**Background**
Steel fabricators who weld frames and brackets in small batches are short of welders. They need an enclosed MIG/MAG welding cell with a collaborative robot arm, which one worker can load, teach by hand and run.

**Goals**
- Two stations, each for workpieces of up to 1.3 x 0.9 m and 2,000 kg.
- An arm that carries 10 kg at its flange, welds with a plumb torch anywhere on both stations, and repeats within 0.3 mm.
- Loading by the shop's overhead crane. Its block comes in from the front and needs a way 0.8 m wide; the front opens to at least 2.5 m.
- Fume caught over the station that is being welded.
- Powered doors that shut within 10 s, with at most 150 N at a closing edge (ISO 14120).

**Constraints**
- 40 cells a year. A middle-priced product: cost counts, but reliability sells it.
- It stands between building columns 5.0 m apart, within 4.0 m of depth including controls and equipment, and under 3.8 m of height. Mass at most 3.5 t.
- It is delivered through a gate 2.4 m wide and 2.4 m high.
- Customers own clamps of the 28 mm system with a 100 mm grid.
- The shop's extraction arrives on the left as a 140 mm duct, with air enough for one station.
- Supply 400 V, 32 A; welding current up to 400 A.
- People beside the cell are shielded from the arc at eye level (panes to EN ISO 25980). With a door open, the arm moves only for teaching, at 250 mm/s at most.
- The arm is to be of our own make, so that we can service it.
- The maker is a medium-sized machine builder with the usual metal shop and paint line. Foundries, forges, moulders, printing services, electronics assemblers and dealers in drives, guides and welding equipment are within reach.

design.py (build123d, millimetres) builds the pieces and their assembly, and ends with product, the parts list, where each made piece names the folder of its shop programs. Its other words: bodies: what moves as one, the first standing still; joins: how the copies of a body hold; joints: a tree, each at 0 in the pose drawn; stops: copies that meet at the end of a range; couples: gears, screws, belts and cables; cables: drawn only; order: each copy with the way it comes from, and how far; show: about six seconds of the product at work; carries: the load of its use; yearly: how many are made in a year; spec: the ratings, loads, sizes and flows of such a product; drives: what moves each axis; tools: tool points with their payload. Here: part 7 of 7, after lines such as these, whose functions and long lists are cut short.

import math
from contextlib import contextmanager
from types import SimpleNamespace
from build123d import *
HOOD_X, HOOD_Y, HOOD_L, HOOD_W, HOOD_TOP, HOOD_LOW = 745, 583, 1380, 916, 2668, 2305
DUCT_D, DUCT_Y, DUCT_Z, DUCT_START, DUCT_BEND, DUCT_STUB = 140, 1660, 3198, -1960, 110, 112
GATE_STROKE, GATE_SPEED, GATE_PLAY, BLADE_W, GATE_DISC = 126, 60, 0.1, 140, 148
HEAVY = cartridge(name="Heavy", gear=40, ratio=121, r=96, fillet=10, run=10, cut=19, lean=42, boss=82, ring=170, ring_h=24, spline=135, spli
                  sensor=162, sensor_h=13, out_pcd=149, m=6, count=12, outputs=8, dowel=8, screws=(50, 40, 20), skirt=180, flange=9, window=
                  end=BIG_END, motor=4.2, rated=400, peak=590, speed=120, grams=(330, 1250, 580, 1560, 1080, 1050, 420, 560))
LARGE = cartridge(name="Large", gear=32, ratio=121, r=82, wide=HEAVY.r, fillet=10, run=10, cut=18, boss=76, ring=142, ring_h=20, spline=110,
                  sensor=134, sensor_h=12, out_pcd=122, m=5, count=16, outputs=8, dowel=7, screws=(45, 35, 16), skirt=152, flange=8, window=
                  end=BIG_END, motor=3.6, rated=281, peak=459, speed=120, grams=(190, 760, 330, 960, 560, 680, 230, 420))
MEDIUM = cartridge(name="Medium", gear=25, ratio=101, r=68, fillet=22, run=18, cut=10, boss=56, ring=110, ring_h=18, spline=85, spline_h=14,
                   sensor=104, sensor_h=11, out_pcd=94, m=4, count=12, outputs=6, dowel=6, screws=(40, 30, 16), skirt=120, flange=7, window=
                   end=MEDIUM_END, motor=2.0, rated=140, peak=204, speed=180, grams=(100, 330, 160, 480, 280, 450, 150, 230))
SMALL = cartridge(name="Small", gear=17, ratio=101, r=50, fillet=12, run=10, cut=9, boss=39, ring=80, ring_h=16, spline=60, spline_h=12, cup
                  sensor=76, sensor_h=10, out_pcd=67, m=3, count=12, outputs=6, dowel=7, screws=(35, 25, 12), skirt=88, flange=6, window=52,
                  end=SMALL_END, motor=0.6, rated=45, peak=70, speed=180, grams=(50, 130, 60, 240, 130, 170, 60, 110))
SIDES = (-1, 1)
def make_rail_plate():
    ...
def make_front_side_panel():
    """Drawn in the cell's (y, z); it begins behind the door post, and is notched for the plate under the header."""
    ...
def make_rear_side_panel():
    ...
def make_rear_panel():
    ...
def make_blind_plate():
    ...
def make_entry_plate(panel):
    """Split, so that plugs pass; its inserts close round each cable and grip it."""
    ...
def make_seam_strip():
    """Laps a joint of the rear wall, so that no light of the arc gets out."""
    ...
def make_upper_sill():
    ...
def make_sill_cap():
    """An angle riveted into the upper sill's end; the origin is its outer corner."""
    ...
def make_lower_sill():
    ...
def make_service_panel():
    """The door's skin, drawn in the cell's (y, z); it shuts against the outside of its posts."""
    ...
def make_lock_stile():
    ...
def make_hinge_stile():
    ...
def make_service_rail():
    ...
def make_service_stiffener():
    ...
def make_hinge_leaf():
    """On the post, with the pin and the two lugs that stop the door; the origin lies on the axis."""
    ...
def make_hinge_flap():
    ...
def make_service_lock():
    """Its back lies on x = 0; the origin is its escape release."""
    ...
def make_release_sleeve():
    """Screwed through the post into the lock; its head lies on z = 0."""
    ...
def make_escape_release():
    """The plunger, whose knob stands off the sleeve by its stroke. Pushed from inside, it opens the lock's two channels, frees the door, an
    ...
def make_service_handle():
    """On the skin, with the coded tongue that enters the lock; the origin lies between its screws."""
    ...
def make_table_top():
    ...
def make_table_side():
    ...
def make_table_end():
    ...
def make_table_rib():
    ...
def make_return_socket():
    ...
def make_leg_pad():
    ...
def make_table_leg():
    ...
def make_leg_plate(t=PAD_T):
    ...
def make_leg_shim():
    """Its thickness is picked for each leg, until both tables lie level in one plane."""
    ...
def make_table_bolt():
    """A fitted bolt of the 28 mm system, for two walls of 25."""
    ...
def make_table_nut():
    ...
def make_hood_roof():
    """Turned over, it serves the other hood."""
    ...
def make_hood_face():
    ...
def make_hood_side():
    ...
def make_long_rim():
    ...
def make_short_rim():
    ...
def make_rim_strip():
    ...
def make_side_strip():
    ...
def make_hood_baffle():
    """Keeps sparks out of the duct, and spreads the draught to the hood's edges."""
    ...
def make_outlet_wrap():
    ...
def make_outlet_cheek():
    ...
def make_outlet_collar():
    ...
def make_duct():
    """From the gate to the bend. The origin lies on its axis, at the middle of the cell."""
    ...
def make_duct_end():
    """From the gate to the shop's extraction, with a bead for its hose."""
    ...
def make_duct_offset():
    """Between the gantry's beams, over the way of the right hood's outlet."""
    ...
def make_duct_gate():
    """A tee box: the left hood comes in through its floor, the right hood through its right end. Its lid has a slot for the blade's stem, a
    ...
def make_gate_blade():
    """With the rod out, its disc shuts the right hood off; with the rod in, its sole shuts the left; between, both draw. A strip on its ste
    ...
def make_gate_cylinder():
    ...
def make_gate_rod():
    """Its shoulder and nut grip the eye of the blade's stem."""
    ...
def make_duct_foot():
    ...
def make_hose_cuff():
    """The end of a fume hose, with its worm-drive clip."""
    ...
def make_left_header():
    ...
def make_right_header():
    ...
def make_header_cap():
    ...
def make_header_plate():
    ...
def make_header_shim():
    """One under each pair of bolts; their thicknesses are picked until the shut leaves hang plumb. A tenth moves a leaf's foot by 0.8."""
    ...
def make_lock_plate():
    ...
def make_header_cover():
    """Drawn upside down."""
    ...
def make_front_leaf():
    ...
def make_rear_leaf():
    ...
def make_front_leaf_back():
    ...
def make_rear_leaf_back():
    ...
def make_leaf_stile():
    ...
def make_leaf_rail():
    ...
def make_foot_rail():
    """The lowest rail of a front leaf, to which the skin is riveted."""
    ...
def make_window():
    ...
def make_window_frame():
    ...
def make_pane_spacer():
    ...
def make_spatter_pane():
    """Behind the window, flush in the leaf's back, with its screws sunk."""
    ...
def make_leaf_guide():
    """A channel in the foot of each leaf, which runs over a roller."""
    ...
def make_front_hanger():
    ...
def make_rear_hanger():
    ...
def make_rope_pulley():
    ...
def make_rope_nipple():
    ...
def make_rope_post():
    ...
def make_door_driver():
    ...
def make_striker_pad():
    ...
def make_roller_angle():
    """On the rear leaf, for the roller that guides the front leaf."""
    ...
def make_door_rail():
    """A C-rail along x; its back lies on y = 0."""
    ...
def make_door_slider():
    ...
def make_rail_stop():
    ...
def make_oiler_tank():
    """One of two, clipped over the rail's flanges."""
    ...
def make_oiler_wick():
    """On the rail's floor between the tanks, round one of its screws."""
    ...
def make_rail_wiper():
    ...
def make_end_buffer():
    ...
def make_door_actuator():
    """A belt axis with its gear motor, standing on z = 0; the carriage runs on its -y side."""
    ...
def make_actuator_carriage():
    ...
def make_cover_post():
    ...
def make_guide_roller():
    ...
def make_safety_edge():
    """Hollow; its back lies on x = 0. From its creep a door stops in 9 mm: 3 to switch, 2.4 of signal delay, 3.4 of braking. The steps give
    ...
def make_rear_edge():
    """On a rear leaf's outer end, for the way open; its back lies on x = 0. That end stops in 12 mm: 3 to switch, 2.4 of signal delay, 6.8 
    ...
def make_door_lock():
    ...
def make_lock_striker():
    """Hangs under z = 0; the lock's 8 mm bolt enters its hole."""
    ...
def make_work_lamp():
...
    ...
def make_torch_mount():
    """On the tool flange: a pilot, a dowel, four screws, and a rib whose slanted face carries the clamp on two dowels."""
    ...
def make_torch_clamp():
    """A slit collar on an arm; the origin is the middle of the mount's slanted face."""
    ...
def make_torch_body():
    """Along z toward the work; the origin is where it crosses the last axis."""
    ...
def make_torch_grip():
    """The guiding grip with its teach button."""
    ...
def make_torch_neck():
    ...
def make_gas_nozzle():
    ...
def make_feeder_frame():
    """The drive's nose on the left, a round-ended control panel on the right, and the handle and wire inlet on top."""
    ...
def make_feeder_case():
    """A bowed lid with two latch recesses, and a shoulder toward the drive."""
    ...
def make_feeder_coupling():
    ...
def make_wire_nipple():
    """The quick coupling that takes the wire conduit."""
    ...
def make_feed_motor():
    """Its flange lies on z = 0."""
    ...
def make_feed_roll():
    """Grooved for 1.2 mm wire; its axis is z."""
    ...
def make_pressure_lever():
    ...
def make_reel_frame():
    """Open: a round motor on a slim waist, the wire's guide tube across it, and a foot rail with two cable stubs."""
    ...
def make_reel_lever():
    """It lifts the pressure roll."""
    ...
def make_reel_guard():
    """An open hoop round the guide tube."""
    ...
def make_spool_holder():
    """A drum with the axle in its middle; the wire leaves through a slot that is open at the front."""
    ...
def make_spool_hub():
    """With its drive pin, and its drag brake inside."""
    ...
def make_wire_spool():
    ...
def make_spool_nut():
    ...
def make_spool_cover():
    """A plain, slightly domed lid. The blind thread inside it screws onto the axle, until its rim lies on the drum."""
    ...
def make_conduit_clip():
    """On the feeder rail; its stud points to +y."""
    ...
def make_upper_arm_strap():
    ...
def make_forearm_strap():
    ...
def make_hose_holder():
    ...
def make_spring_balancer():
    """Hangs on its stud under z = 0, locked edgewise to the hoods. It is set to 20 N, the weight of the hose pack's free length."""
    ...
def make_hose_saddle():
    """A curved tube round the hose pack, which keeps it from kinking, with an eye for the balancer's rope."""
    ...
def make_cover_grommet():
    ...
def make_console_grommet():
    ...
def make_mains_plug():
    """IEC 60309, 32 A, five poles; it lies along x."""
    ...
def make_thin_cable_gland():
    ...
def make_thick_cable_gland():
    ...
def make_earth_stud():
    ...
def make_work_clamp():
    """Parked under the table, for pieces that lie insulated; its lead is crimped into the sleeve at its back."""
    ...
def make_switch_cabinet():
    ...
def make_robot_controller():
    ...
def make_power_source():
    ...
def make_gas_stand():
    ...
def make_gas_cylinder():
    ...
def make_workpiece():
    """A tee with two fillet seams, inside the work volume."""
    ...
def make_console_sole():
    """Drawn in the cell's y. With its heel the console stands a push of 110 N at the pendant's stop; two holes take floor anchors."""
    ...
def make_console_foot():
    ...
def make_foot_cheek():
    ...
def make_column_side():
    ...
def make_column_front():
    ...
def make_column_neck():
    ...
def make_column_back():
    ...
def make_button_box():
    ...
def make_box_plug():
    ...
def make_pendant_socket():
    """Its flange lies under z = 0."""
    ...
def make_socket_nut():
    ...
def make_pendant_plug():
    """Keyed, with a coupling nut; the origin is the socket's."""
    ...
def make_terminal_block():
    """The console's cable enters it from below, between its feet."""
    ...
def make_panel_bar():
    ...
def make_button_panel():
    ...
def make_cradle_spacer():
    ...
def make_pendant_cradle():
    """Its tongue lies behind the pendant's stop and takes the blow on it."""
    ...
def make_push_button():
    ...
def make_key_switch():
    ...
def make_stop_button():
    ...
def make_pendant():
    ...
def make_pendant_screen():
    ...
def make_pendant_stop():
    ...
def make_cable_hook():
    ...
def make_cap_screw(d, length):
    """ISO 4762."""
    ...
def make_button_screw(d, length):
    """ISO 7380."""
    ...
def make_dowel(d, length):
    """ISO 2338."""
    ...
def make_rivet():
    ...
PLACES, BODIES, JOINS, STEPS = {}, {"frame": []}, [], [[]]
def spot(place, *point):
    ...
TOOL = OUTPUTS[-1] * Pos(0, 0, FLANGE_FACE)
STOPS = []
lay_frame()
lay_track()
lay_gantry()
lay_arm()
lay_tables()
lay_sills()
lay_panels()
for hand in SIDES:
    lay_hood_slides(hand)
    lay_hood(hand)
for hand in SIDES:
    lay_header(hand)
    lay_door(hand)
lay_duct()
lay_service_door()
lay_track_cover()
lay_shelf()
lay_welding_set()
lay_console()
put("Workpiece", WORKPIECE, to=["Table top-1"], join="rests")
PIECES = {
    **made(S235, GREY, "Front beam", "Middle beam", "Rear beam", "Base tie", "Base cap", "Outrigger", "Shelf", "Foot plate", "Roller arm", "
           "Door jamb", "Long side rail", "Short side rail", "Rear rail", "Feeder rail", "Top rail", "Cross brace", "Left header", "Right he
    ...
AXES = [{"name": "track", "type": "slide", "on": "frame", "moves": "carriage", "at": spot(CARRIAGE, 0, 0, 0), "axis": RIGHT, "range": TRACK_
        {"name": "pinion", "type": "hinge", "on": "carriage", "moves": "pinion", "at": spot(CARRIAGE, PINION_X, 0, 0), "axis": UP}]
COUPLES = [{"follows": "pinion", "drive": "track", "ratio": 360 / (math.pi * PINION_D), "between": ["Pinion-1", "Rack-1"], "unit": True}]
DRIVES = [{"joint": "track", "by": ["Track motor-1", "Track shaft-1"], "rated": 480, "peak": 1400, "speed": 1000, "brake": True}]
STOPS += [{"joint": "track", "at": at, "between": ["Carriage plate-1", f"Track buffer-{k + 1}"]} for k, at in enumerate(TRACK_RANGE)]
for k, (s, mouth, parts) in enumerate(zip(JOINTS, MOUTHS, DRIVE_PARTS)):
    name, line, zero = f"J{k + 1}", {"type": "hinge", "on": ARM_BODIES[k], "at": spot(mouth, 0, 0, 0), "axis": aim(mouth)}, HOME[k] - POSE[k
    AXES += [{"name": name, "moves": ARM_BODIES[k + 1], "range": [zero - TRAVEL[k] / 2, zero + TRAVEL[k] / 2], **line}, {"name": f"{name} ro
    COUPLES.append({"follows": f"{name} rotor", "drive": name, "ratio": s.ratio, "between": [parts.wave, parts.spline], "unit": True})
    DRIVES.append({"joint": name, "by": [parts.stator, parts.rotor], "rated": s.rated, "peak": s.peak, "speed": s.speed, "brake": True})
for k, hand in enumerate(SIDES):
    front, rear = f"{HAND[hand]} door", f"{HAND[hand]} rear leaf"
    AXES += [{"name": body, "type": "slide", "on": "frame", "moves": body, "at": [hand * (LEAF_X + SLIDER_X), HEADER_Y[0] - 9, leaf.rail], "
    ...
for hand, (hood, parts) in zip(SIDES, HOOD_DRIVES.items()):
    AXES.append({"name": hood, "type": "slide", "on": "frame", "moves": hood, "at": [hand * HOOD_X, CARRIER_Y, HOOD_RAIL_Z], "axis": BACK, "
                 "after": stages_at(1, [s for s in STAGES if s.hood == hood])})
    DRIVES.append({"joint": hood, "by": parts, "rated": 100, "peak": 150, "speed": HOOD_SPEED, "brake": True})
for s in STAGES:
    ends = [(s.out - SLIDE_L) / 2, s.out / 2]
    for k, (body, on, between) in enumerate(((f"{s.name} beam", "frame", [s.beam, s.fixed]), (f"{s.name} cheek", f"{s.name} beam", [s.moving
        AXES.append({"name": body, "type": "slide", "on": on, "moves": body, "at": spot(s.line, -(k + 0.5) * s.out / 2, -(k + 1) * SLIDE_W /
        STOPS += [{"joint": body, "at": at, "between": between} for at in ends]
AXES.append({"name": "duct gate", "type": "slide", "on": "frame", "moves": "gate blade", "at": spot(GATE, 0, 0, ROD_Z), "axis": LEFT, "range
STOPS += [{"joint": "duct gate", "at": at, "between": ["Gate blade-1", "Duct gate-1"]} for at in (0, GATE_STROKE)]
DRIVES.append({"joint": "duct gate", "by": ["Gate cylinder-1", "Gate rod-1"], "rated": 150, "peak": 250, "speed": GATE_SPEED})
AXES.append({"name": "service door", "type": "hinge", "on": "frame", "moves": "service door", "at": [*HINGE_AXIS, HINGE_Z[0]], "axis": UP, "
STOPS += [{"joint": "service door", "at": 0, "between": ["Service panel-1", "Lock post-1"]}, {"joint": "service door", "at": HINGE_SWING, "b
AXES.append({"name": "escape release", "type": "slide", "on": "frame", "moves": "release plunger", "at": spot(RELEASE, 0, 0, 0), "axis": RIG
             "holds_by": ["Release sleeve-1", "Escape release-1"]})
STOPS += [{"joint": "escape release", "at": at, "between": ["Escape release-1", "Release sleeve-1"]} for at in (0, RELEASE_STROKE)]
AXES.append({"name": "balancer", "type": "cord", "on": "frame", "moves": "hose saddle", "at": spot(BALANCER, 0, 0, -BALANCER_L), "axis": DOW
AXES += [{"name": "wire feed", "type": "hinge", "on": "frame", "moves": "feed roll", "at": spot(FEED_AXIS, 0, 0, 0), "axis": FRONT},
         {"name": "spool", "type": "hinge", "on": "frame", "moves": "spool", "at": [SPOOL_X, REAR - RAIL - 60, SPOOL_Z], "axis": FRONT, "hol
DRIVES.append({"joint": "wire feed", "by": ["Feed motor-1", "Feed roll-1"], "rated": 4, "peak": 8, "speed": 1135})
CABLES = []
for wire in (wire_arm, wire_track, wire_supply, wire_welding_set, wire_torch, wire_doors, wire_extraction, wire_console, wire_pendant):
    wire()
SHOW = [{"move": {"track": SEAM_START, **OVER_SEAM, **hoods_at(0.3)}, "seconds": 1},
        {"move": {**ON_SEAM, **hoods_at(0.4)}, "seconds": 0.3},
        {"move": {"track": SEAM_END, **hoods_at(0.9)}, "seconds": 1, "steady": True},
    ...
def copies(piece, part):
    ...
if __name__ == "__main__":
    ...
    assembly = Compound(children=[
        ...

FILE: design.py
        *copies("Wrist", make_wrist()),  # Wrist
        *copies("Flange ring", make_flange_ring()),  # Flange ring
        *copies("Tool flange", make_tool_flange()),  # Tool flange
        *copies("Large gasket", make_gasket(LARGE)),  # Large gasket
        *copies("Large cover", make_cover(LARGE)),  # Large cover
        *copies("Heavy gasket", make_gasket(HEAVY)),  # Heavy gasket
        *copies("Heavy cover", make_cover(HEAVY)),  # Heavy cover
        *copies("Medium gasket", make_gasket(MEDIUM)),  # Medium gasket
        *copies("Medium cover", make_cover(MEDIUM)),  # Medium cover
        *copies("Small gasket", make_gasket(SMALL)),  # Small gasket
        *copies("Small cover", make_cover(SMALL)),  # Small cover
        *copies("Torch mount", make_torch_mount()),  # Torch mount
        *copies("Torch clamp", make_torch_clamp()),  # Torch clamp
        *copies("Torch body", make_torch_body()),  # Torch body
        *copies("Torch grip", make_torch_grip()),  # Torch grip
        *copies("Torch neck", make_torch_neck()),  # Torch neck
        *copies("Gas nozzle", make_gas_nozzle()),  # Gas nozzle
        *copies("Upper arm strap", make_upper_arm_strap()),  # Upper arm strap
        *copies("Forearm strap", make_forearm_strap()),  # Forearm strap
        *copies("Leg shim", make_leg_shim()),  # Leg shim
        *copies("Table top", make_table_top()),  # Table top
        *copies("Table side", make_table_side()),  # Table side
        *copies("Table end", make_table_end()),  # Table end
        *copies("Table rib", make_table_rib()),  # Table rib
        *copies("Leg pad", make_leg_pad()),  # Leg pad
        *copies("Table leg", make_table_leg()),  # Table leg
        *copies("Leg plate", make_leg_plate()),  # Leg plate
        *copies("Return socket", make_return_socket()),  # Return socket
        *copies("Table bolt", make_table_bolt()),  # Table bolt
        *copies("Table nut", make_table_nut()),  # Table nut
        *copies("Grey sill", make_lower_sill()),  # Grey sill
        *copies("Lower sill", make_lower_sill()),  # Lower sill
        *copies("Upper sill", make_upper_sill()),  # Upper sill
        *copies("Sill cap", make_sill_cap()),  # Sill cap
        *copies("Left header", make_left_header()),  # Left header
        *copies("Header cap", make_header_cap()),  # Header cap
        *copies("Header plate", make_header_plate()),  # Header plate
        *copies("Header shim", make_header_shim()),  # Header shim
        *copies("Lock plate", make_lock_plate()),  # Lock plate
        *copies("Door rail", make_door_rail()),  # Door rail
        *copies("Door slider", make_door_slider()),  # Door slider
        *copies("Rail stop", make_rail_stop()),  # Rail stop
        *copies("Door actuator", make_door_actuator()),  # Door actuator
        *copies("Actuator carriage", make_actuator_carriage()),  # Actuator carriage
        *copies("Guide roller", make_guide_roller()),  # Guide roller
        *copies("Rope post", make_rope_post()),  # Rope post
        *copies("Door lock", make_door_lock()),  # Door lock
        *copies("Rear hanger", make_rear_hanger()),  # Rear hanger
        *copies("Rope pulley", make_rope_pulley()),  # Rope pulley
        *copies("Lock striker", make_lock_striker()),  # Lock striker
        *copies("Rear leaf", make_rear_leaf()),  # Rear leaf
        *copies("Leaf stile", make_leaf_stile()),  # Leaf stile
        *copies("Leaf rail", make_leaf_rail()),  # Leaf rail
        *copies("Leaf guide", make_leaf_guide()),  # Leaf guide
        *copies("Front leaf back", make_front_leaf_back()),  # Front leaf back
        *copies("Rear leaf back", make_rear_leaf_back()),  # Rear leaf back
        *copies("Roller angle", make_roller_angle()),  # Roller angle
        *copies("Front hanger", make_front_hanger()),  # Front hanger
        *copies("Door driver", make_door_driver()),  # Door driver
        *copies("Striker pad", make_striker_pad()),  # Striker pad
        *copies("Rope nipple", make_rope_nipple()),  # Rope nipple
        *copies("Front leaf", make_front_leaf()),  # Front leaf
        *copies("Foot rail", make_foot_rail()),  # Foot rail
        *copies("Rivet", make_rivet()),  # Rivet
        *copies("Window", make_window()),  # Window
        *copies("Window frame", make_window_frame()),  # Window frame
        *copies("Pane spacer", make_pane_spacer()),  # Pane spacer
        *copies("Spatter pane", make_spatter_pane()),  # Spatter pane
        *copies("Safety edge", make_safety_edge()),  # Safety edge
        *copies("Rear edge", make_rear_edge()),  # Rear edge
        *copies("Cover post", make_cover_post()),  # Cover post
        *copies("Header cover", make_header_cover()),  # Header cover
        *copies("Cover grommet", make_cover_grommet()),  # Cover grommet

        *copies("Work lamp", make_work_lamp()),  # Work lamp
        *copies("End buffer", make_end_buffer()),  # End buffer
        *copies("Right header", make_right_header()),  # Right header
        *copies("Long rim", make_long_rim()),  # Long rim
        *copies("Short rim", make_short_rim()),  # Short rim
        *copies("Hood baffle", make_hood_baffle()),  # Hood baffle
        *copies("Hood side", make_hood_side()),  # Hood side
        *copies("Hood face", make_hood_face()),  # Hood face
        *copies("Rim strip", make_rim_strip()),  # Rim strip
        *copies("Side strip", make_side_strip()),  # Side strip
        *copies("Hood roof", make_hood_roof()),  # Hood roof
        *copies("Outlet wrap", make_outlet_wrap()),  # Outlet wrap
        *copies("Outlet cheek", make_outlet_cheek()),  # Outlet cheek
        *copies("Outlet collar", make_outlet_collar()),  # Outlet collar
        *copies("Duct", make_duct()),  # Duct
        *copies("Duct gate", make_duct_gate()),  # Duct gate
        *copies("Duct foot", make_duct_foot()),  # Duct foot
        *copies("Duct end", make_duct_end()),  # Duct end
        *copies("Duct offset", make_duct_offset()),  # Duct offset
        *copies("Gate blade", make_gate_blade()),  # Gate blade
        *copies("Gate cylinder", make_gate_cylinder()),  # Gate cylinder
        *copies("Gate rod", make_gate_rod()),  # Gate rod
        *copies("Hose cuff", make_hose_cuff()),  # Hose cuff
        *copies("Front side panel", make_front_side_panel()),  # Front side panel
        *copies("Rear side panel", make_rear_side_panel()),  # Rear side panel
        *copies("Rear panel", make_rear_panel()),  # Rear panel
        *copies("Blind plate", make_blind_plate()),  # Blind plate
        *copies("Middle entry plate", make_entry_plate(1)),  # Middle entry plate
        *copies("Right entry plate", make_entry_plate(2)),  # Right entry plate
        *copies("Seam strip", make_seam_strip()),  # Seam strip
        *copies("Service lock", make_service_lock()),  # Service lock
        *copies("Escape release", make_escape_release()),  # Escape release
        *copies("Release sleeve", make_release_sleeve()),  # Release sleeve
        *copies("Lock stile", make_lock_stile()),  # Lock stile
        *copies("Hinge stile", make_hinge_stile()),  # Hinge stile
        *copies("Service rail", make_service_rail()),  # Service rail
        *copies("Service panel", make_service_panel()),  # Service panel
        *copies("Service stiffener", make_service_stiffener()),  # Service stiffener
        *copies("Service handle", make_service_handle()),  # Service handle
        *copies("Hinge leaf", make_hinge_leaf()),  # Hinge leaf
        *copies("Hinge flap", make_hinge_flap()),  # Hinge flap
        *copies("Feeder frame", make_feeder_frame()),  # Feeder frame
        *copies("Feeder case", make_feeder_case()),  # Feeder case
        *copies("Pressure lever", make_pressure_lever()),  # Pressure lever
        *copies("Feed motor", make_feed_motor()),  # Feed motor
        *copies("Feed roll", make_feed_roll()),  # Feed roll
        *copies("Reel frame", make_reel_frame()),  # Reel frame
        *copies("Reel guard", make_reel_guard()),  # Reel guard
        *copies("Spool holder", make_spool_holder()),  # Spool holder
        *copies("Spool hub", make_spool_hub()),  # Spool hub
        *copies("Wire spool", make_wire_spool()),  # Wire spool
        *copies("Spool nut", make_spool_nut()),  # Spool nut
        *copies("Spool cover", make_spool_cover()),  # Spool cover
        *copies("Reel lever", make_reel_lever()),  # Reel lever
        *copies("Feeder coupling", make_feeder_coupling()),  # Feeder coupling
        *copies("Wire nipple", make_wire_nipple()),  # Wire nipple
        *copies("Cover stud", make_cover_stud()),  # Cover stud
        *copies("Oiler tank", make_oiler_tank()),  # Oiler tank
        *copies("Oiler wick", make_oiler_wick()),  # Oiler wick
        *copies("Rail wiper", make_rail_wiper()),  # Rail wiper
        *copies("Conduit clip", make_conduit_clip()),  # Conduit clip
        *copies("Hose holder", make_hose_holder()),  # Hose holder
        *copies("Rail plate", make_rail_plate()),  # Rail plate
        *copies("Spring balancer", make_spring_balancer()),  # Spring balancer
        *copies("Hose saddle", make_hose_saddle()),  # Hose saddle
        *copies("Earth stud", make_earth_stud()),  # Earth stud
        *copies("Work clamp", make_work_clamp()),  # Work clamp
        *copies("Switch cabinet", make_switch_cabinet()),  # Switch cabinet
        *copies("Thick cable gland", make_thick_cable_gland()),  # Thick cable gland
        *copies("Thin cable gland", make_thin_cable_gland()),  # Thin cable gland
        *copies("Robot controller", make_robot_controller()),  # Robot controller
        *copies("Power source", make_power_source()),  # Power source
        *copies("Gas stand", make_gas_stand()),  # Gas stand
        *copies("Gas cylinder", make_gas_cylinder()),  # Gas cylinder
        *copies("Mains plug", make_mains_plug()),  # Mains plug
        *copies("Console sole", make_console_sole()),  # Console sole
        *copies("Console foot", make_console_foot()),  # Console foot
        *copies("Foot cheek", make_foot_cheek()),  # Foot cheek
        *copies("Column side", make_column_side()),  # Column side
        *copies("Column back", make_column_back()),  # Column back
        *copies("Column front", make_column_front()),  # Column front
        *copies("Cable hook", make_cable_hook()),  # Cable hook
        *copies("Column neck", make_column_neck()),  # Column neck
        *copies("Button box", make_button_box()),  # Button box
        *copies("Panel bar", make_panel_bar()),  # Panel bar
        *copies("Cradle spacer", make_cradle_spacer()),  # Cradle spacer
        *copies("Pendant cradle", make_pendant_cradle()),  # Pendant cradle
        *copies("Console grommet", make_console_grommet()),  # Console grommet
        *copies("Box plug", make_box_plug()),  # Box plug
        *copies("Terminal block", make_terminal_block()),  # Terminal block
        *copies("Button panel", make_button_panel()),  # Button panel
        *copies("Push button", make_push_button()),  # Push button
        *copies("Key switch", make_key_switch()),  # Key switch
        *copies("Stop button", make_stop_button()),  # Stop button
        *copies("Pendant", make_pendant()),  # Pendant
        *copies("Pendant screen", make_pendant_screen()),  # Pendant screen
        *copies("Pendant stop", make_pendant_stop()),  # Pendant stop
        *copies("Pendant socket", make_pendant_socket()),  # Pendant socket
        *copies("Socket nut", make_socket_nut()),  # Socket nut
        *copies("Pendant plug", make_pendant_plug()),  # Pendant plug
        *copies("Workpiece", make_workpiece()),  # Workpiece
        *copies("Button screw M3x6", make_button_screw(3, 6)),  # Button screw M3x6
        *copies("Button screw M4x10", make_button_screw(4, 10)),  # Button screw M4x10
        *copies("Button screw M4x16", make_button_screw(4, 16)),  # Button screw M4x16
        *copies("Button screw M4x8", make_button_screw(4, 8)),  # Button screw M4x8
        *copies("Button screw M5x16", make_button_screw(5, 16)),  # Button screw M5x16
        *copies("Button screw M5x8", make_button_screw(5, 8)),  # Button screw M5x8
        *copies("Button screw M6x10", make_button_screw(6, 10)),  # Button screw M6x10
        *copies("Button screw M6x12", make_button_screw(6, 12)),  # Button screw M6x12
        *copies("Button screw M6x16", make_button_screw(6, 16)),  # Button screw M6x16
        *copies("Button screw M6x20", make_button_screw(6, 20)),  # Button screw M6x20
        *copies("Button screw M6x25", make_button_screw(6, 25)),  # Button screw M6x25
        *copies("Button screw M8x12", make_button_screw(8, 12)),  # Button screw M8x12
        *copies("Cap screw M3x12", make_cap_screw(3, 12)),  # Cap screw M3x12
        *copies("Cap screw M3x16", make_cap_screw(3, 16)),  # Cap screw M3x16
        *copies("Cap screw M3x20", make_cap_screw(3, 20)),  # Cap screw M3x20
        *copies("Cap screw M3x25", make_cap_screw(3, 25)),  # Cap screw M3x25
        *copies("Cap screw M3x30", make_cap_screw(3, 30)),  # Cap screw M3x30
        *copies("Cap screw M3x35", make_cap_screw(3, 35)),  # Cap screw M3x35
        *copies("Cap screw M4x16", make_cap_screw(4, 16)),  # Cap screw M4x16
        *copies("Cap screw M4x25", make_cap_screw(4, 25)),  # Cap screw M4x25
        *copies("Cap screw M4x30", make_cap_screw(4, 30)),  # Cap screw M4x30
        *copies("Cap screw M4x40", make_cap_screw(4, 40)),  # Cap screw M4x40
        *copies("Cap screw M5x16", make_cap_screw(5, 16)),  # Cap screw M5x16
        *copies("Cap screw M5x20", make_cap_screw(5, 20)),  # Cap screw M5x20
        *copies("Cap screw M5x25", make_cap_screw(5, 25)),  # Cap screw M5x25
        *copies("Cap screw M5x35", make_cap_screw(5, 35)),  # Cap screw M5x35
        *copies("Cap screw M5x45", make_cap_screw(5, 45)),  # Cap screw M5x45
        *copies("Cap screw M6x16", make_cap_screw(6, 16)),  # Cap screw M6x16
        *copies("Cap screw M6x20", make_cap_screw(6, 20)),  # Cap screw M6x20
        *copies("Cap screw M6x35", make_cap_screw(6, 35)),  # Cap screw M6x35
        *copies("Cap screw M6x40", make_cap_screw(6, 40)),  # Cap screw M6x40
        *copies("Cap screw M6x50", make_cap_screw(6, 50)),  # Cap screw M6x50
        *copies("Cap screw M8x30", make_cap_screw(8, 30)),  # Cap screw M8x30
        *copies("Dowel 5x16", make_dowel(5, 16)),  # Dowel 5x16
        *copies("Dowel 6x16", make_dowel(6, 16)),  # Dowel 6x16
        *copies("Dowel 8x24", make_dowel(8, 24)),  # Dowel 8x24
    ])

product = {
    "name": "Enclosed cobot welding cell",
    "yearly": 40,
    "pieces": PIECES,
    "bodies": BODIES,
    "joins": JOINS,
    "joints": AXES,
    "stops": STOPS,
    "couples": COUPLES,
    "drives": DRIVES,
    "tools": [{"on": "Tool flange-1", "at": spot(TOOL, 0, 0, 0), "payload_kg": 10}],
    "cables": CABLES,
    "order": STEPS[0],
    "show": SHOW,
    "carries": [{"on": [f"Table top-{k}"], "newtons": 19600} for k in (1, 2)],
    "spec": {"grams": 3050000, "volts": 400,
             "flows": [{"of": "air", "bar": 0.02, "in": [side * HOOD_X, HOOD_Y, HOOD_TOP - 100], "out": [DUCT_START + 20, DUCT_Y, DUCT_Z], "bore": 100,
                        "open": {"duct gate": GATE_STROKE * (side > 0)}, "shut": {"duct gate": GATE_STROKE * (side < 0)}} for side in SIDES]},
}
